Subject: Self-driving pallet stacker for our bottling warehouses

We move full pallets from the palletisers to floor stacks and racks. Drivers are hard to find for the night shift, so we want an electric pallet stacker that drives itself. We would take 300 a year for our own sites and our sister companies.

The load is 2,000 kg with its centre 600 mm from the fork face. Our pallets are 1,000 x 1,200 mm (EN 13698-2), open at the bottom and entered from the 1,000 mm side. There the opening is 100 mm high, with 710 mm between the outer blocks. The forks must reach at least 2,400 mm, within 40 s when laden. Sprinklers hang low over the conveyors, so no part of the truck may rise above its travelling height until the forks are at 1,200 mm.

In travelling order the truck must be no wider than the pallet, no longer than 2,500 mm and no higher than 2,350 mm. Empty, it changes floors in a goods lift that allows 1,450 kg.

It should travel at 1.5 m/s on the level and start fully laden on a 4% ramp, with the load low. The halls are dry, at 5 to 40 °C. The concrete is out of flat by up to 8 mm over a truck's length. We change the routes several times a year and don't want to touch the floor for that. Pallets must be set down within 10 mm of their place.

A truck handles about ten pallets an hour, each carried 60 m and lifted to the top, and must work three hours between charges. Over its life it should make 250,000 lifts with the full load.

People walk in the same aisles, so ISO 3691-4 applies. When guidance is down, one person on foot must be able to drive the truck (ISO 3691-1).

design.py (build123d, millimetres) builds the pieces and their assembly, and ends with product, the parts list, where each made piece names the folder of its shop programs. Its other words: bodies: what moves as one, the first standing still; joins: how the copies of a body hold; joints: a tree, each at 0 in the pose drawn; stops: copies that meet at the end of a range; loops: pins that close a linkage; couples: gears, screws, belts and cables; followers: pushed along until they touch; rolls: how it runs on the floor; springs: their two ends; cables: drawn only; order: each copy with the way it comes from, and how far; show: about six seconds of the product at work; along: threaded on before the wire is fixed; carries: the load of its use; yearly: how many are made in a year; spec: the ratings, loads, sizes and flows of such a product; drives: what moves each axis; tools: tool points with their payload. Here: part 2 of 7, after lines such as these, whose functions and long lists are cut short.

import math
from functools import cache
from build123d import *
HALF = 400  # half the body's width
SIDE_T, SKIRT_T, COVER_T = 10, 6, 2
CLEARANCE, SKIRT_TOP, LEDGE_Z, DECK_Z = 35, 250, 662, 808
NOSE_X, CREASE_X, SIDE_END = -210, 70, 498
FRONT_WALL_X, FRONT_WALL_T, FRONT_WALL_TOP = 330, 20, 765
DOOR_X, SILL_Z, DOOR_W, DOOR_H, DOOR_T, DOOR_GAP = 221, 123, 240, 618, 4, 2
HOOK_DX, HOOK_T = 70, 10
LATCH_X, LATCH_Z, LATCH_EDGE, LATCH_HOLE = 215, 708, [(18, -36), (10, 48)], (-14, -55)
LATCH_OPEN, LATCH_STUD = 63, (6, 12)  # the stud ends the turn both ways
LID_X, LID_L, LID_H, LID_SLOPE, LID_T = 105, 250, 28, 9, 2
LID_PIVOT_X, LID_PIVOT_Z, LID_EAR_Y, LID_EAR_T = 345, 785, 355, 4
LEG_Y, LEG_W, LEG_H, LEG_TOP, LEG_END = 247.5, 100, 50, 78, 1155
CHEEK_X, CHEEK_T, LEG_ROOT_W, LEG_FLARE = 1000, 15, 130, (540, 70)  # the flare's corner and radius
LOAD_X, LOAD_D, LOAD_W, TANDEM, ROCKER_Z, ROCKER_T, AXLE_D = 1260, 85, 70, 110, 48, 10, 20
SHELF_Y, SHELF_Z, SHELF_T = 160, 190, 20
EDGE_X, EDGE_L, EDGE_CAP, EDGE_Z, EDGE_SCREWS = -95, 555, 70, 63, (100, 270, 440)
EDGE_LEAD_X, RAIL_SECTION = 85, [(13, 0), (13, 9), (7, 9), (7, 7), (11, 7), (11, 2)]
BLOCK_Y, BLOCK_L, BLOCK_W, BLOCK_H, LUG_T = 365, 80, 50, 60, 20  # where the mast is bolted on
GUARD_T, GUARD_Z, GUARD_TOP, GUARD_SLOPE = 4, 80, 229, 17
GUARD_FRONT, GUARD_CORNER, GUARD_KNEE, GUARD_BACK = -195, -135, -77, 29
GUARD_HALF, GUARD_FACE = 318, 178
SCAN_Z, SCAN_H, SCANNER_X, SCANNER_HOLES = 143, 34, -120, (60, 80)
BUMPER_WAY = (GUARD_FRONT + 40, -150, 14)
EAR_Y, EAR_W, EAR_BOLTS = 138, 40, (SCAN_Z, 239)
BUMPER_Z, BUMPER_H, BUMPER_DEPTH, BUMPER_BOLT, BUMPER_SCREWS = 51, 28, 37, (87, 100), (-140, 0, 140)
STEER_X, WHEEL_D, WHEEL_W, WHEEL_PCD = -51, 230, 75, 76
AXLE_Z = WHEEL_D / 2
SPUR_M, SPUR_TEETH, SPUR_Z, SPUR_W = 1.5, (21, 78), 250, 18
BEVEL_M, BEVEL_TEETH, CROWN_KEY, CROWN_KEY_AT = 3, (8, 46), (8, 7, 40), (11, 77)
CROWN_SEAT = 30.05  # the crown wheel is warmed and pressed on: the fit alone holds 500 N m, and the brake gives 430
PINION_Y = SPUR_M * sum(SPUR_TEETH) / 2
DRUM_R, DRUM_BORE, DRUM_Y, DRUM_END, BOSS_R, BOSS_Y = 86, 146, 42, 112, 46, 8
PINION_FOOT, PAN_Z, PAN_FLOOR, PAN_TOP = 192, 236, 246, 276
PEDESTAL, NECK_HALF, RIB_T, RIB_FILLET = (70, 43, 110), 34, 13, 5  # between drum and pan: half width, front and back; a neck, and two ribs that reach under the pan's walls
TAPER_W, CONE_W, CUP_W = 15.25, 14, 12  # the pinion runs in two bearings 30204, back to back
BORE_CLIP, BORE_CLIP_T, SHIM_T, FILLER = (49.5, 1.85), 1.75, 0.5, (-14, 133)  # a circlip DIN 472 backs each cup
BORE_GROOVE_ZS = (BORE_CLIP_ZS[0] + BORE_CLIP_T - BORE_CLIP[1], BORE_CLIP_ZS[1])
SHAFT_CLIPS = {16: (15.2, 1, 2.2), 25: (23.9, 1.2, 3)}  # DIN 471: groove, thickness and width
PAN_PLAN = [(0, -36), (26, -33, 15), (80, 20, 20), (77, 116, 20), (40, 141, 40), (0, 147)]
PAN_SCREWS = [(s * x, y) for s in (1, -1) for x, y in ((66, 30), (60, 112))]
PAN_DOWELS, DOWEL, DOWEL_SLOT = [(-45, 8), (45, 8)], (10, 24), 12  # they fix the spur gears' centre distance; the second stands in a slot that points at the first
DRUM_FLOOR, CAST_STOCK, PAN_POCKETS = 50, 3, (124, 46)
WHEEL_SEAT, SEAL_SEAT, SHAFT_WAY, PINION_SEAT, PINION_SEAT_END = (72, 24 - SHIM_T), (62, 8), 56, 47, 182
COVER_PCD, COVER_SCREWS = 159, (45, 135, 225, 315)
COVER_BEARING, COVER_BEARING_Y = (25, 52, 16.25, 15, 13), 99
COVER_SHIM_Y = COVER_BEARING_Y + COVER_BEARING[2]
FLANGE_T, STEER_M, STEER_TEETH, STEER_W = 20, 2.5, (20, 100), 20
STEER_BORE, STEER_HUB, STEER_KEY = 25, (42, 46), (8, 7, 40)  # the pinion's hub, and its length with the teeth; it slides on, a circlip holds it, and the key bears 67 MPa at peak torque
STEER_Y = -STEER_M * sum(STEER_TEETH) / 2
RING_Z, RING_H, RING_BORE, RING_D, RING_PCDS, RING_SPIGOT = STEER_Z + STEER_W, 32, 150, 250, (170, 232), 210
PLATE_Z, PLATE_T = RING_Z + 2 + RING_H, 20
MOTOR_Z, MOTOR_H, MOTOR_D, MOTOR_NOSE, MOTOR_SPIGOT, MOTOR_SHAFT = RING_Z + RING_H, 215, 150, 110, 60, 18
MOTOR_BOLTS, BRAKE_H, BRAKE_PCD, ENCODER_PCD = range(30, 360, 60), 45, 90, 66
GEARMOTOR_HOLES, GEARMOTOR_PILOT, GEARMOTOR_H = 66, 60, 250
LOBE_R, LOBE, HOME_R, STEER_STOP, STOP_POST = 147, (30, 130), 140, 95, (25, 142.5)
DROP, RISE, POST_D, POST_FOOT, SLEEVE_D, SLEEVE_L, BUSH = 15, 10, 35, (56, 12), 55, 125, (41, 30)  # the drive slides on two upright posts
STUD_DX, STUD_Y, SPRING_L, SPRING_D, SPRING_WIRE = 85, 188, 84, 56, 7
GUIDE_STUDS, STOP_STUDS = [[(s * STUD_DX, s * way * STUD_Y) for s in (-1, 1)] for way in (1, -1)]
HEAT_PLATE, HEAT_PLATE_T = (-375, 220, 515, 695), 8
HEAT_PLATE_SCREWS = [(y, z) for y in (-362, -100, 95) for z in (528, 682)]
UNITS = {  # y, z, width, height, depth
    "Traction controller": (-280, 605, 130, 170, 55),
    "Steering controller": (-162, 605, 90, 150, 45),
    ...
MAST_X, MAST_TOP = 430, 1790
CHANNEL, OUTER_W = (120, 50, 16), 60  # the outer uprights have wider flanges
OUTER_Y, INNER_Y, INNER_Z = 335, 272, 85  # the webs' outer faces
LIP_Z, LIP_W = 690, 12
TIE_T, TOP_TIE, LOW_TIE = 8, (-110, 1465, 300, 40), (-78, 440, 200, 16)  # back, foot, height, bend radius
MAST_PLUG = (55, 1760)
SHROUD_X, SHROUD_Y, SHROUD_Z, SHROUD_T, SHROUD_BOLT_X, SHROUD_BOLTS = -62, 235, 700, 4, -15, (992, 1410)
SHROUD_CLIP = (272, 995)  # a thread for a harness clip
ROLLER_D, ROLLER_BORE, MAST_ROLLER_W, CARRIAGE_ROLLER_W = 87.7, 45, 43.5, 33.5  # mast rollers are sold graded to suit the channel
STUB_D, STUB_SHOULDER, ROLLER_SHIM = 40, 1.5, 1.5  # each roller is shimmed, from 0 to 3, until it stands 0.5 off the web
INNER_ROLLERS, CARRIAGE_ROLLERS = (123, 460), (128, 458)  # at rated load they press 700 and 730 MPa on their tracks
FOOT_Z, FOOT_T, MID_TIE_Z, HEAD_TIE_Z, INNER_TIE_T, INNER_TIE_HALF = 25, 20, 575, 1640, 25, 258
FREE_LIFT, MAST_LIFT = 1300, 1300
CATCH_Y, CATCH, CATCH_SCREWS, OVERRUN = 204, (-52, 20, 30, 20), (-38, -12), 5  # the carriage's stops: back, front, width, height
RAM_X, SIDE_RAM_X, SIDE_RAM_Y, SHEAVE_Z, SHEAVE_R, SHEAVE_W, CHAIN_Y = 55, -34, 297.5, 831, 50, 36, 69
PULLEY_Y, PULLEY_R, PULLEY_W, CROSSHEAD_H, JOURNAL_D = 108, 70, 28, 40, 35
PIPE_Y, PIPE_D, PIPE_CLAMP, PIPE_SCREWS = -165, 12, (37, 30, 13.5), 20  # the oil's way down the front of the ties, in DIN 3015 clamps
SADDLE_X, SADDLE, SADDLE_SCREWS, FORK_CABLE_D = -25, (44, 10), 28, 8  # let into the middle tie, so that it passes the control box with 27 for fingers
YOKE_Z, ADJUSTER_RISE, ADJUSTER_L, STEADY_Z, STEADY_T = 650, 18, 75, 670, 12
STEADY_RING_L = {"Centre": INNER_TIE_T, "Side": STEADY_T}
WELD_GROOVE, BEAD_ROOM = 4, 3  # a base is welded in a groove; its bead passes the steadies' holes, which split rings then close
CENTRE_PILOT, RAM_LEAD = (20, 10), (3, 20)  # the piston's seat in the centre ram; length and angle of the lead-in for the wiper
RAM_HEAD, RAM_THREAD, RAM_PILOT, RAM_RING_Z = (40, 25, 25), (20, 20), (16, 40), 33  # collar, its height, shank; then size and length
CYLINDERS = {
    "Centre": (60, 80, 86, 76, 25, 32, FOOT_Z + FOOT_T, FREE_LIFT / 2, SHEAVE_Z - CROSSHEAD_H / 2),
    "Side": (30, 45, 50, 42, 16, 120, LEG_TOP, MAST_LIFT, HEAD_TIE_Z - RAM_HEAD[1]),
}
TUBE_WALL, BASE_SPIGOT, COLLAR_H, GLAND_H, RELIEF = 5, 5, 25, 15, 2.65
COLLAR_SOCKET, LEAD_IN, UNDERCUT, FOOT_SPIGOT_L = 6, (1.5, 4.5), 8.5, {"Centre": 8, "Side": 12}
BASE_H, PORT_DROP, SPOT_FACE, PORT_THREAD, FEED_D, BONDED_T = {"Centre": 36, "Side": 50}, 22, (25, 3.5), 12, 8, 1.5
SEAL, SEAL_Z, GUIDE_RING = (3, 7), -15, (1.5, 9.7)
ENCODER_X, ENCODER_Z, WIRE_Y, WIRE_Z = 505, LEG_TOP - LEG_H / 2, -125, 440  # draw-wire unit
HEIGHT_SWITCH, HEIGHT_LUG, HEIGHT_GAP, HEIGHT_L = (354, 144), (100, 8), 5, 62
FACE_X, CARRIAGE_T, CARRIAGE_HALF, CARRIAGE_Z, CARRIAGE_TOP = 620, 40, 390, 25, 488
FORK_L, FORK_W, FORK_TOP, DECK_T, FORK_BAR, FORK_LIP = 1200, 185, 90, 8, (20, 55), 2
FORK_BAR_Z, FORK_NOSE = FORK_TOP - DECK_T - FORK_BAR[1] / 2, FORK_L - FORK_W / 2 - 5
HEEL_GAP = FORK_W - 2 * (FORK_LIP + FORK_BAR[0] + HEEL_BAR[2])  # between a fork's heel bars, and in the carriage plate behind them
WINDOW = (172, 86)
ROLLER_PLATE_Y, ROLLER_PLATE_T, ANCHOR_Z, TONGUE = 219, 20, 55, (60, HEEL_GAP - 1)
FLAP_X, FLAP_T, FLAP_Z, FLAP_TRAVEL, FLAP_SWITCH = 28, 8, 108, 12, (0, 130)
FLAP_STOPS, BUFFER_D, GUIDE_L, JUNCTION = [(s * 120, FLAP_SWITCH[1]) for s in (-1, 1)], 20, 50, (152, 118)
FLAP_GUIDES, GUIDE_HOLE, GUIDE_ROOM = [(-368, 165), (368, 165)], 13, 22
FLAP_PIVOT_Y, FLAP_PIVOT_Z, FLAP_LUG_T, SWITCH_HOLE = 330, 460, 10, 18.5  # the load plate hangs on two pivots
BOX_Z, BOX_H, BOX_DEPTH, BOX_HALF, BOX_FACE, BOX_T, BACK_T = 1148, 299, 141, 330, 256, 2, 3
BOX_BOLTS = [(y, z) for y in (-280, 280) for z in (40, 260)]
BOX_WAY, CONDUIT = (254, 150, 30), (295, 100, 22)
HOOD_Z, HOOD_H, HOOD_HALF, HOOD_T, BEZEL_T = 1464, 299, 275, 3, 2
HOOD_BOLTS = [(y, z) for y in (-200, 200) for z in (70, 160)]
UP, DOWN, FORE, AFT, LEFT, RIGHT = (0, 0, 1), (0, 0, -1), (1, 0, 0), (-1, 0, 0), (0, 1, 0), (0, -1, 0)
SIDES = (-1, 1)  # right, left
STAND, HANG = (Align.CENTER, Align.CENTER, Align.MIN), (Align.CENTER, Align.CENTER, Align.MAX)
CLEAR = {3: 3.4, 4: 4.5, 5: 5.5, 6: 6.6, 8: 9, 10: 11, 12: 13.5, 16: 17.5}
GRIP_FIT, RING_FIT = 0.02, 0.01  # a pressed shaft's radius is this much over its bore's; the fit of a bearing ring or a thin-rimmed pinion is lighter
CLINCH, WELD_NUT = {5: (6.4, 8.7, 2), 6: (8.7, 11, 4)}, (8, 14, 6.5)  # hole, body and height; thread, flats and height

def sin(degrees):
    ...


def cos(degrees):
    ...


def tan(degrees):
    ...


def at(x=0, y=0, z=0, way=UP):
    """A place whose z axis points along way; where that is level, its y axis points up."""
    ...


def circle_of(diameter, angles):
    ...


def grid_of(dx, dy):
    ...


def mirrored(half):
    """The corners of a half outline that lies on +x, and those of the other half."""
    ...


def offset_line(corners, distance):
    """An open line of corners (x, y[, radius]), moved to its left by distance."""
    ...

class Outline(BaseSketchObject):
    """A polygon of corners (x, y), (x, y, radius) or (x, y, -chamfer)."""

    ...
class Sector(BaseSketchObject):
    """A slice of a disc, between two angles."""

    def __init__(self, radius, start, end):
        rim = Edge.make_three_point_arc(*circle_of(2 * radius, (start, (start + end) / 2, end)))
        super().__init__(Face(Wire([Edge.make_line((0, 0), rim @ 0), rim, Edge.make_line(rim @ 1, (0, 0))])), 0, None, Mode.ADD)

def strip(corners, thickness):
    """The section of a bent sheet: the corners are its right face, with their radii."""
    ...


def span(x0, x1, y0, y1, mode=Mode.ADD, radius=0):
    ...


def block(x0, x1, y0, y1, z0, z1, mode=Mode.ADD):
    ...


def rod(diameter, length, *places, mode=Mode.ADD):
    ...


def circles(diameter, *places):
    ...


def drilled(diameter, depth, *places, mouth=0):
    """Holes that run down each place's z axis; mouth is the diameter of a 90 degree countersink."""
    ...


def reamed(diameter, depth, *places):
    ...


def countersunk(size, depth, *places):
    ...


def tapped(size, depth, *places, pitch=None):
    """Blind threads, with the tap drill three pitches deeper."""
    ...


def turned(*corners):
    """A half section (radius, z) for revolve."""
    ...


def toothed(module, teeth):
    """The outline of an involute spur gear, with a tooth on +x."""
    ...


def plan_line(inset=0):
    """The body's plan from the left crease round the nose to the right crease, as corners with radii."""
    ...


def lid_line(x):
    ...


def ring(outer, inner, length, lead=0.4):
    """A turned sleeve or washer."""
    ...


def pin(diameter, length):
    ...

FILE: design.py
def make_lid_ear():  # about the pivot, along the lid's slope
    top = (lid_line(LID_PIVOT_X) - LID_PIVOT_Z) * cos(LID_SLOPE) + LID_H - LID_T
    with BuildPart() as ear:
        with BuildSketch():
            Outline((-40, top), (-40, top - 6), (-6, -9, 8), (9, -9, 8), (9, top))
            circles(8.3)
        extrude(amount=LID_EAR_T)
    return ear.part


def make_lid_lug():  # about the pivot; stands on the front wall
    back, foot = FRONT_WALL_X - LID_PIVOT_X, FRONT_WALL_TOP - LID_PIVOT_Z
    with BuildPart() as lug:
        with BuildSketch():
            Outline((back, foot), (0, foot), (8, -6, 6), (8, 8, 7.5), (back, 8, 7.5))
            circles(6)
        extrude(amount=10)
    return lug.part


def make_door():  # about the middle of the sill
    with BuildPart() as door:
        with BuildSketch():
            span(DOOR_GAP - DOOR_W / 2, DOOR_W / 2 - DOOR_GAP, DOOR_GAP, DOOR_H - DOOR_GAP, radius=2)
            with Locations((5, 539)):
                SlotOverall(133, 52, mode=Mode.SUBTRACT)
            with Locations((-2, 105)), GridLocations(0, 28, 1, 3):
                SlotOverall(160, 15, rotation=-8.5, mode=Mode.SUBTRACT)
        extrude(amount=DOOR_T)
    return door.part


def make_door_stop():  # the door shuts on it
    with BuildPart() as strip_bar:
        Box(10, SIDE_T - DOOR_T, 100, align=STAND)
    return strip_bar.part


def make_door_hook():  # x inward from the door's back, y up from the sill
    sill = SIDE_T - DOOR_T
    with BuildPart() as hook:
        with BuildSketch():
            Outline((0, 0), (sill + 0.2, 0), (sill + 3, -10, 2), (sill + 14, -10, 3), (sill + 14, 15, 5), (0, 40))
        extrude(amount=HOOK_T)
    return hook.part


def make_latch_boss():
    with BuildPart() as boss:
        add(pin(22, SIDE_T - DOOR_T + 0.5))
        drilled(6, SIDE_T, (0, 0, SIDE_T - DOOR_T + 0.5))
    return boss.part


def make_door_latch():
    with BuildPart() as latch:
        with BuildSketch():
            Outline((-10, 48, 6), (-14, -14), (-4, -38, 6), (-52, -48, 4), (-52, -64, 6), (50, -72, 6), (50, -38, 6), *[(x, z, 6) for x, z in LATCH_EDGE])
            circles(8.2, (0, 0), LATCH_HOLE)
        extrude(amount=5)
    return latch.part


def latch_stud():
    """Where the stud stands, from the pivot: the latch's edge lies against it when shut, and again when open."""
    foot, tip = [Vector(corner) for corner in LATCH_EDGE]
    out = (tip - foot).normalized().rotate(Axis.Z, -90)
    place = out.rotate(Axis.Z, -LATCH_OPEN / 2) * ((foot.dot(out) + LATCH_STUD[0] / 2) / cos(LATCH_OPEN / 2))
    return place.X, place.Y


def make_edge_rail():  # an aluminium extrusion; z runs along it
    with BuildPart() as rail:
        with BuildSketch():
            Outline(*mirrored(RAIL_SECTION))
        extrude(amount=EDGE_L + EDGE_CAP)
        drilled(CLEAR[5], 2, *[at(0, 2, x - EDGE_X, LEFT) for x in EDGE_SCREWS])
        drilled(8, 2, at(0, 2, EDGE_LEAD_X - EDGE_X, LEFT))
    return rail.part


# ================================================================ scanner guard
def guard_line(inset=0):
    corners = [(GUARD_BACK, GUARD_HALF), (GUARD_CORNER, GUARD_HALF, 12), (GUARD_FRONT, GUARD_FACE, 12)]
    return offset_line(corners + [(x, -y, *r) for x, y, *r in reversed(corners)], inset)


def guard_height(x):
    """The underside of the guard's top plate."""
    return GUARD_TOP - GUARD_T / cos(GUARD_SLOPE) + min(0, x - GUARD_KNEE) * tan(GUARD_SLOPE)


def chamfer_plane(side):
    """The guard's slanted corner face: x runs from the front face to the side, y up."""
    way = Vector(GUARD_CORNER - GUARD_FRONT, side * (GUARD_HALF - GUARD_FACE)).normalized()
    return Plane((GUARD_FRONT, side * GUARD_FACE, 0), way, way.cross(Vector(UP)))


def body_plan(outset):
    """Cuts the body's plan out of a guard plate."""
    Outline(*[(x - NOSE_X, *rest) for x, *rest in plan_line(-outset)], mode=Mode.SUBTRACT)


def make_guard_sill():  # below the scanner's slot
    with BuildPart() as sill:
        with BuildSketch(Plane.XY.offset(GUARD_Z)):
            strip(guard_line(), GUARD_T)
        extrude(amount=SCAN_Z - SCAN_H / 2 - GUARD_Z)
        drilled(CLEAR[8], GUARD_T, *[at(GUARD_FRONT, s * BUMPER_BOLT[0], BUMPER_BOLT[1], AFT) for s in SIDES])
    return sill.part


def make_guard_wall():  # above the slot; its ends are butt-welded to the sill
    low, corner, foot = guard_height(GUARD_FRONT), guard_height(GUARD_CORNER - 4), SCAN_Z - SCAN_H / 2
    slant = math.hypot(GUARD_CORNER - GUARD_FRONT, GUARD_HALF - GUARD_FACE)
    with BuildPart() as wall:
        with BuildSketch(Plane.XY.offset(foot)):
            strip(guard_line(), GUARD_T)
        extrude(amount=guard_height(0) - foot)
        with BuildSketch(Plane.XZ):
            Outline((GUARD_FRONT - 5, corner), (GUARD_CORNER + 12, corner), (GUARD_CORNER + 12, guard_height(GUARD_CORNER + 12)), (GUARD_KNEE, guard_height(0)),
                    (GUARD_KNEE, GUARD_TOP), (GUARD_FRONT - 5, GUARD_TOP))
            span(GUARD_FRONT - 5, -25, foot, foot + SCAN_H)
        extrude(amount=HALF, both=True, mode=Mode.SUBTRACT)
        for side in SIDES:
            with BuildSketch(chamfer_plane(side)):
                Outline((-200, low), (6, low), (slant - 10, corner), (-200, corner))
            extrude(amount=90, both=True, mode=Mode.SUBTRACT)
    return wall.part


def make_guard_top():
    knee = Plane((GUARD_KNEE, 0, GUARD_TOP), (cos(GUARD_SLOPE), 0, sin(GUARD_SLOPE)), (-sin(GUARD_SLOPE), 0, cos(GUARD_SLOPE)))
    front, corner = [(x - GUARD_KNEE) / cos(GUARD_SLOPE) - 1 for x in (GUARD_FRONT, GUARD_CORNER)]
    with BuildPart() as top:
        with BuildSketch(Plane.XZ):
            strip([(GUARD_BACK, GUARD_TOP), (GUARD_KNEE, GUARD_TOP, 10), (GUARD_KNEE + front * cos(GUARD_SLOPE), GUARD_TOP + front * sin(GUARD_SLOPE))], GUARD_T)
        extrude(amount=GUARD_HALF, both=True)
        with BuildSketch(knee):
            for side in SIDES:
                Outline((front - 1, side * GUARD_FACE), (front, side * GUARD_FACE), (corner, side * GUARD_HALF), (corner, side * HALF), (front - 1, side * HALF))
            Outline((-65, -55, 54), (30, -55), (30, 55), (-65, 55, 54))  # the scanner's display is read through this
        extrude(amount=20, both=True, mode=Mode.SUBTRACT)
        with BuildSketch(Plane.XY.offset(GUARD_TOP)):
            Outline(*[(x - NOSE_X, *rest) for x, *rest in plan_line(-GUARD_T - 0.3)])
            span(GUARD_KNEE + 10, 10, -55, 55)
        extrude(amount=15, both=True, mode=Mode.SUBTRACT)
    return top.part


def make_guard_floor():
    with BuildPart() as floor:
        with BuildSketch():
            Outline(*guard_line(GUARD_T))
            body_plan(GUARD_T + 0.3)
            span(GUARD_FRONT, GUARD_FRONT + 2 * GUARD_T + WELD_NUT[2] + 1, -BUMPER_BOLT[0] - 26, BUMPER_BOLT[0] + 26, Mode.SUBTRACT)
            with Locations((SCANNER_X, 0)):
                circles(CLEAR[5], *grid_of(*SCANNER_HOLES))
            circles(BUMPER_WAY[2], BUMPER_WAY[:2])
        extrude(amount=GUARD_T)
    return floor.part


def make_guard_ear():
    with BuildPart() as ear:
        with BuildSketch():
            span(-EAR_W / 2, EAR_W / 2, GUARD_Z, SKIRT_TOP - 1, radius=3)
            circles(CLEAR[8], *[(0, z) for z in EAR_BOLTS])
        extrude(amount=GUARD_T)
    return ear.part


def bumper_line(inset, start=0, end=0):
    """The front and both corner faces of the guard, cut short or run on at the left start and the right end."""
    (x0, y0, _), *front, (x1, y1, _) = guard_line()[1:-1]
    way = Vector(GUARD_CORNER - GUARD_FRONT, GUARD_HALF - GUARD_FACE).normalized()
    return offset_line([(x0 + start * way.X, y0 + start * way.Y), *front, (x1 + end * way.X, y1 - end * way.Y)], inset)


def make_bumper_carrier():
    with BuildPart() as carrier:
        with BuildSketch(Plane.XY.offset(BUMPER_Z)):
            strip(bumper_line(GUARD_T), GUARD_T)
        extrude(amount=BUMPER_H)
        with BuildSketch(Plane.YZ.offset(GUARD_FRONT + GUARD_T)):
            span(-BUMPER_BOLT[0] - 25, BUMPER_BOLT[0] + 25, BUMPER_Z, BUMPER_BOLT[1] + 15)
        extrude(amount=GUARD_T)
        back = GUARD_FRONT + 2 * GUARD_T
        drilled(CLEAR[8], GUARD_T, *[at(back, s * BUMPER_BOLT[0], BUMPER_BOLT[1], FORE) for s in SIDES])
        drilled(CLEAR[5], GUARD_T, *[at(back, y, BUMPER_Z + BUMPER_H / 2, FORE) for y in BUMPER_SCREWS])
        drilled(8, GUARD_T, at(back, -160, BUMPER_Z + BUMPER_H / 2, FORE))
    return carrier.part


# ================================================================ drive unit
def pan_on_pedestal():
    """The pedestal is pocketed from both sides, which leaves the pinion's neck between two ribs."""
    (half, front, back), top = PEDESTAL, PAN_TOP + CAST_STOCK
    with BuildPart() as body:
        with BuildSketch(Plane.XY.offset(PAN_Z)):
            Outline(*PAN_PLAN)
        extrude(amount=top + 10 - PAN_Z)
        with BuildSketch(Plane.XZ):
            Outline((0, PAN_Z), (90, PAN_Z + 3), (90, top), (0, top + 2.5))
        extrude(amount=200, both=True, mode=Mode.INTERSECT)
        with BuildSketch(Plane.XY.offset(AXLE_Z)):
            Outline((0, front), (half, front + 1.5, 6), (half, back - 1.5, 6), (0, back))
        extrude(amount=PAN_Z + 5 - AXLE_Z)
        fillet([e for e in body.edges(Select.NEW) if e.center().X > 1], RIB_FILLET)
        for x, ease in ((NECK_HALF, 0), (half + 1, 1)):
            floor = AXLE_Z + math.sqrt(DRUM_R**2 - x**2) + 3
            with BuildSketch(Plane.YZ.offset(x)):
                span(front + RIB_T + 2 - ease, back - RIB_T - 2 + ease, floor, PAN_Z - RIB_FILLET - 1 + ease, radius=8)
        loft(mode=Mode.SUBTRACT)
        fillet([e for e in body.edges() if abs(e.center().X - NECK_HALF) < 0.01 and front + RIB_T < e.center().Y < back - RIB_T], 4)
        mirror(about=Plane.YZ)
    return body.part


@cache
def gear_case_casting():
    """The casting's outside, parted at x = 0, with draft and machining stock."""
    front, back = BOSS_Y - CAST_STOCK, DRUM_END + CAST_STOCK
    with BuildPart() as body:
        with BuildSketch(Plane.XY.offset(AXLE_Z)):
            Outline((0, 0), (BOSS_R, 0), (BOSS_R, DRUM_Y - 12, 4), (DRUM_R, DRUM_Y + 0.5, 8), (DRUM_R, back + 5), (0, back + 5))
        revolve(axis=Axis((0, 0, AXLE_Z), LEFT))
        with BuildSketch():
            Outline(*mirrored([(0, front - 2), (90, front + 1), (90, back - 1), (0, back + 2)]))
        extrude(amount=PAN_Z, mode=Mode.INTERSECT)
        add(pan_on_pedestal())
    return body.part


def make_gear_case():
    seal, bearing, room = SEAL_SEAT[0] / 2, WHEEL_SEAT[0] / 2, DRUM_BORE / 2
    with BuildPart() as case:
        add(gear_case_casting())
        block(-100, 100, -100, 200, PAN_TOP, 300, Mode.SUBTRACT)
        with BuildSketch(Plane.XY.offset(AXLE_Z)):  # both end faces, the seats of seal and bearing, and the oil room
            Outline((0, 0), (BOSS_R + 5, 0), (BOSS_R + 5, BOSS_Y), (seal + 0.5, BOSS_Y), (seal, BOSS_Y + 0.5), (seal, BOSS_Y + SEAL_SEAT[1]), (SHAFT_WAY / 2, BOSS_Y + SEAL_SEAT[1]),
                    (SHAFT_WAY / 2, WHEEL_SEAT[1]), (bearing, WHEEL_SEAT[1]), (bearing, DRUM_FLOOR), (room, DRUM_FLOOR), (room, DRUM_END - 0.5), (room + 0.5, DRUM_END),
                    (DRUM_R + 5, DRUM_END), (DRUM_R + 5, DRUM_END + 10), (0, DRUM_END + 10))
        revolve(axis=Axis((0, 0, AXLE_Z), LEFT), mode=Mode.SUBTRACT)
        for diameter, y in zip(PAN_POCKETS, (PINION_Y, 0)):
            drilled(diameter, PAN_TOP - PAN_FLOOR, (0, y, PAN_TOP))
        drilled(PINION_SEAT, PAN_FLOOR - PINION_SEAT_END, (0, PINION_Y, PAN_FLOOR))
        rod(*BORE_CLIP, *[(0, PINION_Y, z) for z in BORE_GROOVE_ZS], mode=Mode.SUBTRACT)
        reamed(DOWEL[0], DOWEL[1] / 2, *[(x, y, PAN_TOP) for x, y in PAN_DOWELS])
        tapped(8, 14, *[(x, y, PAN_TOP) for x, y in PAN_SCREWS])
        tapped(6, 14, *[at(x, DRUM_END, AXLE_Z + z, LEFT) for x, z in circle_of(COVER_PCD, COVER_SCREWS)])
    return case.part


def make_case_cover():  # z points into the case from its joint face; its spigot carries an O-ring
    spigot, groove = DRUM_BORE / 2 - 0.03, DRUM_BORE / 2 - 2.4
    seat, floor = COVER_BEARING[1] / 2 - GRIP_FIT, DRUM_END - COVER_SHIM_Y - SHIM_T
    with BuildPart() as cover:
        revolve(turned((0, -11), (30, -11, -1), (30, -8), (DRUM_R, -8, -1), (DRUM_R, 0), (spigot, 0), (spigot, 3), (groove, 3), (groove, 7), (spigot, 7), (spigot, 10, -0.8),
                       (34, 10), (34, 13), (seat, 13, -0.5), (seat, floor), (22, floor), (22, -6.5), (0, -6.5)), Axis.Z)
        drilled(CLEAR[6], 8, *[at(x, y, -8, DOWN) for x, y in circle_of(COVER_PCD, COVER_SCREWS)])
        drilled(10, 18, at(0, 60, -8, DOWN))  # oil drain
    return cover.part


def clipped_end(diameter, z, way=1):
    """The corners of a shaft's end, from the groove of its circlip at z to the axis."""
    groove, thickness, _ = SHAFT_CLIPS[diameter]
    lip, end = z + way * (thickness + 0.1), z + way * (thickness + 1.8)
    return [(groove / 2, z), (groove / 2, lip), (diameter / 2, lip), (diameter / 2, end, -0.5), (0, end)]


def make_wheel_shaft():  # z runs along the axle, as y does in the drive unit
    with BuildPart() as shaft:
        revolve(turned((0, -12), (24.97, -12, -1), (24.97, -6), (48, -6, -1), (48, 5, -1), (22.5, 5), (22.5, 24, -1), (17.5 + RING_FIT, 24), (17.5 + RING_FIT, 41, -0.5),
                       (CROWN_SEAT / 2, 41), (CROWN_SEAT / 2, 99, -0.5), (12.5, 99), (12.5, 114), *clipped_end(25, 114)), Axis.Z)
        drilled(10, 11, *[at(x, y, -6, DOWN) for x, y in circle_of(WHEEL_PCD, range(0, 360, 72))])
        with BuildSketch(Plane.YZ.offset(CROWN_KEY_AT[0])):
            with Locations((0, CROWN_KEY_AT[1])):
                SlotOverall(CROWN_KEY[2], CROWN_KEY[0], rotation=90)
        extrude(amount=6, mode=Mode.SUBTRACT)
    return shaft.part


def make_crown_spacer():
    return ring(42, 30.2, 14)


def make_pinion_spacer():  # ground in steps of 0.02; the one is chosen that preloads the bearings when the nut is tight
    return ring(28, 20.2, SPUR_Z - PINION_FOOT - 2 * CONE_W)


def gear(module, teeth, width, bore, key=None, hub=None):
    length = hub[1] if hub else width
    with BuildPart() as wheel:
        extrude(toothed(module, teeth), width)
        if hub:
            rod(*hub)
        reamed(bore, length, (0, 0, length))
        if key:
            with BuildSketch():
                span(0, bore / 2 + key / 2, -key / 2, key / 2)
            extrude(amount=length, mode=Mode.SUBTRACT)
    return wheel.part


def make_motor_pinion():
    return gear(SPUR_M, SPUR_TEETH[0], SPUR_W, 16, 5)


def make_spur_gear():
    return gear(SPUR_M, SPUR_TEETH[1], SPUR_W, 18, 6)

def make_steering_pinion():
    return gear(STEER_M, STEER_TEETH[0], STEER_W, STEER_BORE, STEER_KEY[0], STEER_HUB)


def make_steering_gear():
    with BuildPart() as wheel:
        add(gear(STEER_M, STEER_TEETH[1], STEER_W, MOTOR_NOSE))
        drilled(CLEAR[8], STEER_W, *[(x, y, STEER_W) for x, y in circle_of(RING_PCDS[0], MOTOR_BOLTS)])
    return wheel.part


def make_steering_flange():  # closes the gear case and carries the ring gear and the motor
    with BuildPart() as flange:
        with BuildSketch():
            Outline(*mirrored([(58, -98, 60), (112, 0, 100), (78, 96)]))
            Sector(LOBE_R, *LOBE)
            with Locations(PAN_DOWELS[1]):
                SlotOverall(DOWEL_SLOT, DOWEL[0], mode=Mode.SUBTRACT)
        extrude(amount=FLANGE_T)
        drilled(MOTOR_SPIGOT, FLANGE_T, (0, 0, FLANGE_T))
        drilled(DOWEL[0], FLANGE_T, (*PAN_DOWELS[0], FLANGE_T))
        drilled(CLEAR[8], FLANGE_T, *[(x, y, FLANGE_T) for x, y in PAN_SCREWS])
        drilled(15, 9, *[(x, y, FLANGE_T) for x, y in PAN_SCREWS])
        drilled(8, FLANGE_T, *[(x, y, FLANGE_T) for x, y in circle_of(RING_PCDS[0], MOTOR_BOLTS)])
        drilled(10, FLANGE_T, (*FILLER, FLANGE_T))  # oil filler
    return flange.part


def home_switch():
    return HOME_R * cos(LOBE[1]), HOME_R * sin(LOBE[1])


def stop_posts():
    beyond = STEER_STOP + math.degrees(math.asin(STOP_POST[0] / 2 / STOP_POST[1]))
    return circle_of(2 * STOP_POST[1], (LOBE[0] - beyond, LOBE[1] + beyond))


def make_drive_plate():
    x, y = STUD_DX + 36, STUD_Y + 36
    with BuildPart() as plate:
        with BuildSketch():
            Outline(*mirrored([(x, -y, 35), (x, -110, 60), (136, -70, 60), (136, 70, 60), (x, 110, 60), (x, y, 35)]))
            circles(RING_SPIGOT)
            circles(CLEAR[8], *circle_of(RING_PCDS[1], range(0, 360, 60)))
            circles(SLEEVE_D + 0.3, *GUIDE_STUDS)
            circles(18, *STOP_STUDS)
            circles(STOP_POST[0], *stop_posts())
            circles(12.5, home_switch())
            with Locations((0, STEER_Y)):
                circles(GEARMOTOR_PILOT)
                circles(6, *grid_of(GEARMOTOR_HOLES, GEARMOTOR_HOLES))
        extrude(amount=PLATE_T)
    return plate.part


def make_steering_stop():
    return pin(STOP_POST[0] - 0.1, PLATE_Z + PLATE_T - PAN_TOP - 2)


def make_guide_sleeve():  # welded into the drive plate, with a bush in each end
    seat, r = BUSH[0] / 2, SLEEVE_D / 2
    with BuildPart() as sleeve:
        revolve(turned((seat, 0, -0.5), (r, 0, -1), (r, SLEEVE_L, -1), (seat, SLEEVE_L, -0.5), (seat, SLEEVE_L - BUSH[1]), (seat - 1.5, SLEEVE_L - BUSH[1]),
                       (seat - 1.5, BUSH[1]), (seat, BUSH[1])), Axis.Z)
    return sleeve.part


def make_guide_post():  # its stud clamps it on the shelf, once the drive has lined it up
    r, height = POST_D / 2 - 0.04, PLATE_Z + PLATE_T + RISE - SHELF_Z - SHELF_T
    with BuildPart() as post:
        revolve(turned((0, 0), (POST_FOOT[0] / 2, 0, -1), (POST_FOOT[0] / 2, POST_FOOT[1], -1), (r, POST_FOOT[1], -2), (r, height, -1), (0, height)), Axis.Z)
        drilled(CLEAR[16], height, (0, 0, height))
    return post.part


def make_drive_spring():
    with BuildPart() as spring:
        rod(SPRING_D, SPRING_L)
        drilled(SPRING_D - 2 * SPRING_WIRE, SPRING_L, (0, 0, SPRING_L))
    return spring.part


def make_spring_seat():
    spigot, rim = SPRING_D / 2 - SPRING_WIRE - 1, SPRING_D / 2 + 1
    with BuildPart() as seat:
        revolve(turned((8.25, -6), (spigot, -6, -1), (spigot, 0), (rim, 0), (rim, 6, -1), (8.25, 6)), Axis.Z)
    return seat.part


def unit_holes(y, z, width, height, depth):
    """The two screws of a controller or module, in opposite corners of its foot."""
    return [(y + s * (width / 2 - 10), z + s * (height / 2 - 7)) for s in SIDES]


def make_heat_plate():
    with BuildPart() as plate:
        with BuildSketch():
            span(*HEAT_PLATE, radius=6)
            circles(CLEAR[8], *HEAT_PLATE_SCREWS)
            circles(6, *[hole for unit in UNITS.values() for hole in unit_holes(*unit)])
        extrude(amount=HEAT_PLATE_T)
    return plate.part


# ================================================================ mast
def channel(width, length):
    """An upright as it stands on the right side: its web's outer face lies at y = 0, its rear face at x = 0."""
    depth, _, wall = CHANNEL
    with BuildSketch() as section:
        span(0, depth, 0, width)
        span(wall, depth - wall, wall, width + 1, Mode.SUBTRACT)
    return extrude(section.sketch, length)


def outer_upright(plug_x):
    with BuildPart() as upright:
        channel(OUTER_W, MAST_TOP - LEG_TOP)
        drilled(20, CHANNEL[2], at(plug_x, 0, MAST_PLUG[1] - LEG_TOP, RIGHT))
    return upright.part


def make_right_upright():
    return outer_upright(MAST_PLUG[0])


def make_left_upright():  # stands turned half round
    return outer_upright(CHANNEL[0] - MAST_PLUG[0])


def make_inner_upright():
    with BuildPart() as upright:
        channel(CHANNEL[1], MAST_TOP - INNER_Z)
        drilled(STUB_D, CHANNEL[2], *[at(CHANNEL[0] / 2, 0, z - INNER_Z, RIGHT) for z in INNER_ROLLERS], mouth=STUB_D + 2.5)
    return upright.part


def make_mast_lip():
    with BuildPart() as lip:
        Box(CHANNEL[2], LIP_W, MAST_TOP - LIP_Z, align=STAND)
    return lip.part


def make_mast_lug():
    with BuildPart() as lug:
        with BuildSketch():
            Outline((-30, OUTER_Y - BLOCK_Y), (30, OUTER_Y - BLOCK_Y), (30, 23, 6), (-30, 23, 6))
            circles(CLEAR[16])
        extrude(amount=LUG_T)
    return lug.part


def make_mast_plug():  # at full lift the top roller stands behind it, and its side play is gauged through the hole
    end = 1 - CHANNEL[2]
    with BuildPart() as plug:
        revolve(turned((0, end), (10, end, -1.5), (10, -4), (8, -4), (8, 0), (23, 0), (23, 4, -2), (0, 4)), Axis.Z)
        drilled(5, 4, (15, 0, 4), (-15, 0, 4))
    return plug.part


def outer_tie(back, foot, height, radius):
    with BuildSketch() as plan:
        strip([(0, OUTER_Y), (back, OUTER_Y, radius + TIE_T), (back, -OUTER_Y, radius + TIE_T), (0, -OUTER_Y)], TIE_T)
    return extrude(plan.sketch, height)


def make_top_tie():
    back, foot = TOP_TIE[:2]
    with BuildPart() as tie:
        outer_tie(*TOP_TIE)
        drilled(25, TIE_T, *[at(-36, s * OUTER_Y, 1704 - foot, (0, s, 0)) for s in SIDES])  # for the crane's hooks
        drilled(8, TIE_T, *[at(back, y, HOOD_Z + z - foot, AFT) for y, z in HOOD_BOLTS])
    return tie.part


def make_low_tie():
    with BuildPart() as tie:
        outer_tie(*LOW_TIE)
    return tie.part


def make_shroud_lug():
    with BuildPart() as lug:
        with BuildSketch():
            span(-12, -SHROUD_BOLT_X, -25, 25)
            circles(8)
        extrude(amount=8)
    return lug.part


def make_height_lug():  # about the height switch, on the left upright's outer face
    with BuildPart() as lug:
        with BuildSketch():
            span(OUTER_Y - HEIGHT_SWITCH[0], 16, -16, 16)
            circles(SWITCH_HOLE)
        extrude(amount=HEIGHT_LUG[1])
    return lug.part


def shroud(side):
    """Hides a side cylinder and carries the control box."""
    corners = [(0, side * OUTER_Y), (SHROUD_X, side * OUTER_Y, 2 * SHROUD_T), (SHROUD_X, side * SHROUD_Y)]
    with BuildPart() as cover:
        with BuildSketch(Plane.XY.offset(SHROUD_Z)):
            strip(corners[::side], SHROUD_T)
        extrude(amount=BOX_Z + BOX_H - SHROUD_Z)
        drilled(CLEAR[8], SHROUD_T, *[at(SHROUD_BOLT_X, side * OUTER_Y, z, (0, side, 0)) for z in SHROUD_BOLTS])
        drilled(CLINCH[6][0], SHROUD_T, *[at(SHROUD_X, y, BOX_Z + z, AFT) for y, z in BOX_BOLTS if y * side > 0])
        drilled(5, SHROUD_T, at(SHROUD_X, side * SHROUD_CLIP[0], SHROUD_CLIP[1], AFT))
        if side > 0:
            drilled(BOX_WAY[2], SHROUD_T, at(SHROUD_X, BOX_WAY[0], BOX_Z + BOX_WAY[1], AFT))
    return cover.part


def make_left_shroud():
    return shroud(1)


def make_right_shroud():
    return shroud(-1)


def make_foot_tie():  # joins the inner uprights' feet
    inside = LEG_Y - LEG_ROOT_W / 2 - 12
    with BuildPart() as tie:
        with BuildSketch():
            Outline(*mirrored([(inside - 60, FOOT_Z), (inside, INNER_Z), (INNER_TIE_HALF, INNER_Z), (INNER_TIE_HALF, 300)]))
        extrude(amount=INNER_TIE_T)
    return tie.part


def make_ram_foot():  # about the centre cylinder
    r = CYLINDERS["Centre"][1] / 2 + 2
    with BuildPart() as foot:
        with BuildSketch():
            Outline((-RAM_X, -90), (-RAM_X + 15, -90), (0, -r, 20), (r, -r, 30), (r, r, 30), (0, r, 20), (-RAM_X + 15, 90), (-RAM_X, 90))
        extrude(amount=FOOT_T)
        reamed(CYLINDERS["Centre"][4], FOOT_SPIGOT_L["Centre"] + 1, (0, 0, FOOT_T))
        countersunk(10, FOOT_T, at(way=DOWN))
    return foot.part


def steady_hole(kind):
    return CYLINDERS[kind][1] + 2 * BEAD_ROOM


def pipe_screws():
    """On a tie's front edge."""
    return [at(0, PIPE_Y + s * PIPE_SCREWS / 2, INNER_TIE_T / 2, FORE) for s in SIDES]


def make_middle_tie():  # steadies the centre cylinder, and holds the fork cable and the oil pipe
    r, notch = steady_hole("Centre") / 2 + 9, SADDLE[0] / 2 + 2
    half = [(INNER_TIE_HALF, -30), (INNER_TIE_HALF, 0), (140, 0, 20), (100, 28, 10), (r, 28, 5), (r, RAM_X + r, r - 1)]
    with BuildPart() as tie:
        with BuildSketch():
            Outline(*[(x, y, *r) for y, x, *r in mirrored(half)])
            span(-40, SADDLE_X, PULLEY_Y - notch, PULLEY_Y + notch, Mode.SUBTRACT, 2)
            circles(steady_hole("Centre"), (RAM_X, 0))
        extrude(amount=INNER_TIE_T)
        tapped(5, 12, *[at(SADDLE_X, PULLEY_Y + s * SADDLE_SCREWS / 2, INNER_TIE_T / 2, AFT) for s in SIDES])
        tapped(6, 16, *pipe_screws())
    return tie.part


def make_anchor_yoke():  # welded round the centre tube before that is honed, so that the chains pull against the cylinder's own thrust
    r = CYLINDERS["Centre"][1] / 2 + 9
    half = [(CHAIN_Y + 25, -SHEAVE_R - 25, 20), (CHAIN_Y + 25, 25 - SHEAVE_R, 20), (r, -8, 10), (r, r, r - 1)]
    with BuildPart() as yoke:
        with BuildSketch():
            Outline(*[(x, y, *r) for y, x, *r in mirrored(half)])
            circles(CYLINDERS["Centre"][1] + 0.2)
            circles(CLEAR[16], *[(-SHEAVE_R, s * CHAIN_Y) for s in SIDES])
        extrude(amount=INNER_TIE_T)
    return yoke.part


def make_cylinder_steady():  # holds a side tube against buckling, and leaves its head free to follow the inner mast's lean; about its axis
    outer, inner, rim = OUTER_Y - TIE_T - SIDE_RAM_Y, OUTER_Y - OUTER_W - SIDE_RAM_Y, steady_hole("Side") / 2 + 6
    with BuildPart() as steady:
        with BuildSketch():
            Outline((-SIDE_RAM_X, inner), (-SIDE_RAM_X, outer), (-36, outer, 8), (-36, -rim, 20), (15, -rim, 10))
            circles(steady_hole("Side"))
        extrude(amount=STEADY_T / 2, both=True)
    return steady.part


def make_head_tie():  # the side rams push it up
    half = [(SIDE_RAM_Y + 22, SIDE_RAM_X - 23, 20), (SIDE_RAM_Y + 22, -3), (INNER_Y, -3), (INNER_Y, 0)]
    with BuildPart() as tie:
        with BuildSketch():
            Outline(*[(x, y, *r) for y, x, *r in mirrored(half)])
            circles(RAM_HEAD[2] + 0.5, *[(SIDE_RAM_X, s * SIDE_RAM_Y) for s in SIDES])
            circles(10, *[(x, s * CATCH_Y) for s in SIDES for x in CATCH_SCREWS])
        extrude(amount=INNER_TIE_T)
        tapped(6, 16, *pipe_screws())
    return tie.part


def make_carriage_stop():  # screwed on the head tie once the carriage is in; it catches the step of a roller plate
    back, front, width, height = CATCH
    with BuildPart() as stop:
        block(back, front, -width / 2, width / 2, 0, height)
        drilled(CLEAR[10], height, *[(x, 0, height) for x in CATCH_SCREWS])
    return stop.part


def roller_stub(width):  # its shank is welded all round from behind; the roller is pushed on, and drawn off to change its shims
    root, depth, collar = STUB_D / 2 - 0.03, CHANNEL[2] - 1, ROLLER_BORE / 2 + 5.5
    seat, end = ROLLER_BORE / 2 + RING_FIT, STUB_SHOULDER + width - 1
    with BuildPart() as stub:
        revolve(turned((0, -depth), (root, -depth, -3), (root, 0, -1), (collar, 0), (collar, STUB_SHOULDER), (seat, STUB_SHOULDER), (seat, end, -1), (0, end)), Axis.Z)
    return stub.part


def make_roller_stub():
    return roller_stub(MAST_ROLLER_W)


def make_carriage_stub():
    return roller_stub(CARRIAGE_ROLLER_W)


# ---------------------------------------------------------------- single-acting piston cylinders
def tube_length(kind):
    *_, piston, _, stroke, _ = CYLINDERS[kind]
    return BASE_SPIGOT + piston + stroke


def ram_start(kind):
    *_, piston, foot, _, _ = CYLINDERS[kind]
    return foot + BASE_H[kind] + BASE_SPIGOT + piston


def ram_length(kind):
    return CYLINDERS[kind][-1] - ram_start(kind)


def port(kind):
    """The spot face on which a base's banjo seals."""
    return at(0, SPOT_FACE[1] - CYLINDERS[kind][1] / 2, BASE_H[kind] - PORT_DROP, RIGHT)


def feed(kind):
    """Where the oil comes out of a base, under the piston."""
    return Pos(0, port(kind).position.Y + PORT_THREAD + 4, BASE_H[kind] + BASE_SPIGOT)


def cylinder_base(kind):
    _, tube, _, _, spigot, *_ = CYLINDERS[kind]
    bore, top, foot = tube - 2 * TUBE_WALL, BASE_H[kind] + BASE_SPIGOT, -FOOT_SPIGOT_L[kind]
    with BuildPart() as base:
        revolve(turned((0, foot), (spigot / 2 - 0.05, foot, -1), (spigot / 2 - 0.05, 0), (tube / 2, 0, -1), (tube / 2, BASE_H[kind], -WELD_GROOVE), (bore / 2 - 0.1, BASE_H[kind]),
                       (bore / 2 - 0.1, top, -1), (0, top)), Axis.Z)
        tapped(10, 15, at(z=foot, way=DOWN))
        drilled(*SPOT_FACE, port(kind) * Pos(0, 0, SPOT_FACE[1]))
        tapped(16, PORT_THREAD + 2, port(kind), pitch=1.5)
        drilled(FEED_D, BASE_SPIGOT + PORT_DROP, feed(kind))
    return base.part


def cylinder_tube(kind):
    tube, length = CYLINDERS[kind][1], tube_length(kind)
    with BuildPart() as barrel:
        rod(tube, length)
        drilled(tube - 2 * TUBE_WALL, length, (0, 0, length))
    return barrel.part


def cylinder_collar(kind):  # its socket centres it on the tube's end, and its cone leads the piston's seal into the bore
    _, tube, collar, thread, *_ = CYLINDERS[kind]
    bore, socket, undercut = tube / 2 - TUBE_WALL, tube / 2 + 0.05, thread / 2 + 0.2
    with BuildPart() as part:
        revolve(turned((socket, -COLLAR_SOCKET, -0.5), (collar / 2, -COLLAR_SOCKET, -0.5), (collar / 2, COLLAR_H, -0.5), (thread / 2, COLLAR_H, -0.5), (thread / 2, UNDERCUT),
                       (undercut, UNDERCUT), (undercut, LEAD_IN[1]), (bore + LEAD_IN[0], LEAD_IN[1]), (bore, 0.5), (bore, 0), (socket, 0)), Axis.Z)
        drilled(3, collar / 2 - bore, at(-collar / 2, 0, (UNDERCUT + LEAD_IN[1]) / 2, AFT))  # vents the room over the piston
    return part.part


def cylinder_gland(kind):  # guides the ram and holds its wiper; its nose stops the piston
    ram, tube, collar, thread, *_ = CYLINDERS[kind]
    bore, groove, nose = ram / 2 + 0.1, ram / 2 + 4, tube / 2 - TUBE_WALL - 0.3
    with BuildPart() as gland:
        revolve(turned((bore, -COLLAR_H, -0.5), (nose, -COLLAR_H, -0.3), (nose, UNDERCUT - COLLAR_H), (thread / 2, UNDERCUT - COLLAR_H, -1.2), (thread / 2, -RELIEF),
                       (thread / 2 - 1.6, -RELIEF), (thread / 2 - 1.6, 0), (collar / 2, 0), (collar / 2, GLAND_H, -1), (groove, GLAND_H, -0.5), (groove, GLAND_H - 5),
                       (bore, GLAND_H - 5)), Axis.Z)
        drilled(4, 4, *[at(s * collar / 2, 0, 6, (s, 0, 0)) for s in SIDES])  # for a hook spanner
    return gland.part


def ram_stud():
    """The corners of a stud that screws into a hollow ram, from its shoulder up; an O-ring on its pilot seals in the ram's reamed bore."""
    crest, pilot, floor = RAM_THREAD[0] / 2, RAM_PILOT[0] / 2 - 0.03, RAM_PILOT[0] / 2 - 1.6
    return [(crest - 1.2, 0), (crest - 1.2, RELIEF), (crest, RELIEF), (crest, RAM_THREAD[1], -1.2), (pilot, RAM_THREAD[1]), (pilot, RAM_RING_Z), (floor, RAM_RING_Z),
            (floor, RAM_RING_Z + RELIEF), (pilot, RAM_RING_Z + RELIEF), (pilot, RAM_PILOT[1], -1), (0, RAM_PILOT[1])]


def guide_ring_z(kind):
    return 5 - CYLINDERS[kind][5]


def cylinder_piston(kind):  # carries a guide ring and the cup seal; its relieved foot lets the oil under it when it is down
    _, tube, *_, length, _, _, _ = CYLINDERS[kind]
    bore = tube / 2 - TUBE_WALL
    radius, rim = bore - 0.3, bore - SEAL[0]
    grooves = [corner for z, depth, width in ((guide_ring_z(kind), *GUIDE_RING), (SEAL_Z, *SEAL))
               for corner in ((radius, z), (bore - depth, z), (bore - depth, z + width), (radius, z + width))]
    pilot, neck = CENTRE_PILOT[0] / 2 - 0.02, CENTRE_PILOT[1] - 2
    foot = [(0, -length), (12, -length), (12, 2 - length), (radius, 2 - length, -1)]
    stud = [(pilot, 0), (pilot, neck, -0.5), (6.3, neck), (6.3, neck + 4), (8, neck + 4), (8, neck + 22, -1.5), (0, neck + 22)]
    if kind == "Side":
        foot, stud = [(0, 2 - length), (rim, 2 - length), (rim, -length), (radius, -length, -1)], ram_stud()
    with BuildPart() as piston:
        revolve(turned(*foot, *grooves, (radius, 0, -0.3), *stud), Axis.Z)
        if kind == "Side":  # the oil goes on into the hollow ram
            drilled(FEED_D, length + RAM_PILOT[1], (0, 0, RAM_PILOT[1]))
            drilled(16, length - 15, at(z=-length, way=DOWN))
    return piston.part


def guide_ring(kind):
    bore = CYLINDERS[kind][1] - 2 * TUBE_WALL
    return circlip(bore - 0.08, bore - 2 * GUIDE_RING[0], GUIDE_RING[1])


def piston_seal(kind):
    bore = CYLINDERS[kind][1] - 2 * TUBE_WALL
    return sleeve(bore + 0.9, bore - 2 * SEAL[0], SEAL[1])  # its lip presses on the bore


def steady_ring(kind):  # from its flange's underside
    bore, seat, length = CYLINDERS[kind][1] / 2 + 0.2, steady_hole(kind) / 2 + GRIP_FIT, STEADY_RING_L[kind]
    with BuildPart() as part:
        revolve(turned((bore, -length), (seat, -length, -0.8), (seat, 0), (seat + 2.5, 0), (seat + 2.5, 2), (bore, 2)), Axis.Z)
        block(-2 * seat, 0, -1, 1, -length, 2, Mode.SUBTRACT)
    return part.part


def make_ram_head():  # lifts the head tie by its collar; the oil stays inside it, and the banjo or the bleed plug seals on its turned end
    collar, height, shank = RAM_HEAD
    end = clipped_end(shank, height + INNER_TIE_T + 0.2)
    top = end[-1][1]
    with BuildPart() as head:
        revolve(turned(*[(r, -z, *c) for r, z, *c in ram_stud()[::-1]], (collar / 2, 0, -0.5), (collar / 2, height, -0.5), (shank / 2, height), (shank / 2, end[0][1]), *end), Axis.Z)
        drilled(FEED_D, top + RAM_PILOT[1], (0, 0, top))
        tapped(16, PORT_THREAD + 2, (0, 0, top), pitch=1.5)
        drilled(4, 4, *[at(s * collar / 2, 0, height / 2, (s, 0, 0)) for s in SIDES])  # for a hook spanner
    return head.part


def make_centre_base():
    return cylinder_base("Centre")


def make_centre_tube():
    return cylinder_tube("Centre")


def make_centre_collar():
    return cylinder_collar("Centre")


def make_centre_gland():
    return cylinder_gland("Centre")


def make_centre_piston():
    return cylinder_piston("Centre")


def make_centre_ram():  # both ends are faced square; a pilot centres the piston, and the wiper goes on over a lead-in
    r, length, (lead, angle) = CYLINDERS["Centre"][0] / 2, ram_length("Centre"), RAM_LEAD
    with BuildPart() as ram:
        revolve(turned((0, 0), (r, 0, -0.5), (r, length - lead), (r - lead * tan(angle), length), (0, length)), Axis.Z)
        reamed(*CENTRE_PILOT, at(way=DOWN))
        with Locations((0, 0, CENTRE_PILOT[1])):  # the drill's point
            Cone(CENTRE_PILOT[0] / 2, 0, CENTRE_PILOT[0] / 2 / tan(59), align=STAND, mode=Mode.SUBTRACT)
        tapped(16, 28, (0, 0, length))
        tapped(16, CENTRE_PILOT[1] + 24, at(way=DOWN))
    return ram.part


def make_side_base():
    return cylinder_base("Side")


def make_side_tube():
    return cylinder_tube("Side")


def make_side_collar():
    return cylinder_collar("Side")


def make_side_gland():
    return cylinder_gland("Side")


def make_side_piston():
    return cylinder_piston("Side")


def make_side_ram():  # hollow: the oil goes on through it to the inner mast
    length = ram_length("Side")
    ends = [(0, 0, length), at(way=DOWN)]
    with BuildPart() as ram:
        rod(CYLINDERS["Side"][0], length)
        drilled(14, length, (0, 0, length))
        tapped(RAM_THREAD[0], RAM_THREAD[1] + 1, *ends, pitch=1.5)
        drilled(RAM_PILOT[0], RAM_PILOT[1] + 3, *ends)
        with Locations(*ends), Locations((0, 0, -RAM_PILOT[1] - 3)):  # the drill's point
            Cone(0, RAM_PILOT[0] / 2, RAM_PILOT[0] / 2 / tan(59), align=HANG, mode=Mode.SUBTRACT)
    return ram.part


def make_crosshead():  # z runs across the truck, to the left
    shoulder, end, tip = CHAIN_Y - SHEAVE_W / 2, CHAIN_Y + SHEAVE_W / 2, PULLEY_Y + PULLEY_W / 2 + 0.5
    with BuildPart() as head:
        revolve(turned((0, -end), (JOURNAL_D / 2, -end, -1), (JOURNAL_D / 2, -shoulder), (22, -shoulder), (22, 3 - shoulder), (27.5, 3 - shoulder, -1),
                       (27.5, shoulder - 3, -1), (22, shoulder - 3), (22, shoulder), (JOURNAL_D / 2, shoulder), (JOURNAL_D / 2, end, -1), (9.95, end), (9.95, tip, -1), (0, tip)), Axis.Z)
        for side in SIDES:
            block(-30, 30, side * CROSSHEAD_H / 2, side * 30, -shoulder, shoulder, Mode.SUBTRACT)
        drilled(CLEAR[16], CROSSHEAD_H, at(0, CROSSHEAD_H / 2, 0, LEFT))
        tapped(8, 16, (0, 0, tip), at(z=-end, way=DOWN))
    return head.part


def make_chain_sheave():
    seat, root, rim = 31 - 1.5 * GRIP_FIT, SHEAVE_R - 8, SHEAVE_R
    with BuildPart() as sheave:
        revolve(turned((seat, 0, -0.5), (rim, 0, -1), (rim, 6), (root, 6), (root, SHEAVE_W - 6), (rim, SHEAVE_W - 6), (rim, SHEAVE_W, -1), (seat, SHEAVE_W, -0.5)), Axis.Z)
    return sheave.part


def make_cable_pulley():
    root = PULLEY_R - 14
    with BuildPart() as pulley:
        revolve(turned((10.05, 0, -0.5), (PULLEY_R - 14, 0), (PULLEY_R, 0, -1), (PULLEY_R, 6), (root, 6), (root, PULLEY_W - 6), (PULLEY_R, PULLEY_W - 6),
                       (PULLEY_R, PULLEY_W, -1), (10.05, PULLEY_W, -0.5)), Axis.Z)
    return pulley.part


def make_pulley_spacer():
    return ring(44, 20.1, PULLEY_Y - PULLEY_W / 2 - CHAIN_Y - SHEAVE_W / 2 - 0.3)


def make_end_washer():
    return ring(44, CLEAR[8], 4)


# ================================================================ carriage and forks
def make_carriage_plate():
    with BuildPart() as plate:
        with BuildSketch():
            span(-CARRIAGE_HALF, CARRIAGE_HALF, CARRIAGE_Z, CARRIAGE_TOP)
            fillet(vertices().group_by(Axis.Y)[-1], 35)
            with Locations(*[(s * LEG_Y, 0) for s in SIDES]):  # the legs pass under it, and the tongues of the forks' decks through it
                span(-HEEL_GAP / 2, HEEL_GAP / 2, 0, FORK_TOP, Mode.SUBTRACT)
            span(-180, 180, 150, 410, Mode.SUBTRACT, 30)
        extrude(amount=CARRIAGE_T)
        guides = [at(y, z, 0, DOWN) for y, z in FLAP_GUIDES]
        drilled(GUIDE_HOLE, CARRIAGE_T, *guides)
        drilled(GUIDE_ROOM, CARRIAGE_T + FLAP_X - GUIDE_L, *guides)
        drilled(8, CARRIAGE_T, *[(s * (LEG_Y - FORK_W / 2 - 3), FORK_BAR_Z, CARRIAGE_T) for s in SIDES])
        drilled(SWITCH_HOLE, CARRIAGE_T, (*FLAP_SWITCH, CARRIAGE_T))
        tapped(6, 12, at(WIRE_Y, WIRE_Z, 0, DOWN), *[(y, z, CARRIAGE_T) for y, z in FLAP_STOPS])
        tapped(5, 10, *[at(JUNCTION[0] + s * 32, JUNCTION[1], 0, DOWN) for s in SIDES])
    return plate.part


def make_roller_plate():  # stands on a fork's tongue; the step in its back meets the carriage stop
    back, neck, roller_x = [MAST_X + x - FACE_X for x in (3, CATCH[1] + 5, CHANNEL[0] / 2)]
    step, top = HEAD_TIE_Z + INNER_TIE_T - FREE_LIFT - OVERRUN, CARRIAGE_ROLLERS[1] + STUB_D
    with BuildPart() as plate:
        with BuildSketch():
            Outline((back, FORK_TOP, 20), (-CARRIAGE_T, FORK_TOP), (-CARRIAGE_T, CARRIAGE_TOP - 5), (roller_x + STUB_D, top, 20), (neck, top, 20), (neck, step, 3), (back, step))
        extrude(amount=ROLLER_PLATE_T)
        drilled(STUB_D, ROLLER_PLATE_T, *[at(roller_x, z, ROLLER_PLATE_T * (s > 0), (0, 0, s)) for z in CARRIAGE_ROLLERS for s in SIDES], mouth=STUB_D + 2.5)
    return plate.part


def make_anchor_lug():  # about the chain
    reach = FACE_X - CARRIAGE_T - MAST_X - RAM_X - SHEAVE_R
    with BuildPart() as lug:
        with BuildSketch():
            Outline((-20, -19, 15), (reach, -19), (reach, 45), (-20, 19, 15))
            circles(CLEAR[16])
        extrude(amount=INNER_TIE_T)
    return lug.part


def make_fork_deck():
    with BuildPart() as deck:
        with BuildSketch():
            span(0, FORK_L - FORK_W / 2, -FORK_W / 2, FORK_W / 2)
            span(-TONGUE[0], 0, -TONGUE[1] / 2, TONGUE[1] / 2)  # takes the heel's pull through the carriage plate, and is welded to both its faces
            with Locations((FORK_L - FORK_W / 2, 0)):
                Circle(FORK_W / 2)
            with Locations((LOAD_X - FACE_X, 0)):
                RectangleRounded(*WINDOW, 12, mode=Mode.SUBTRACT)
        extrude(amount=DECK_T)
    return deck.part
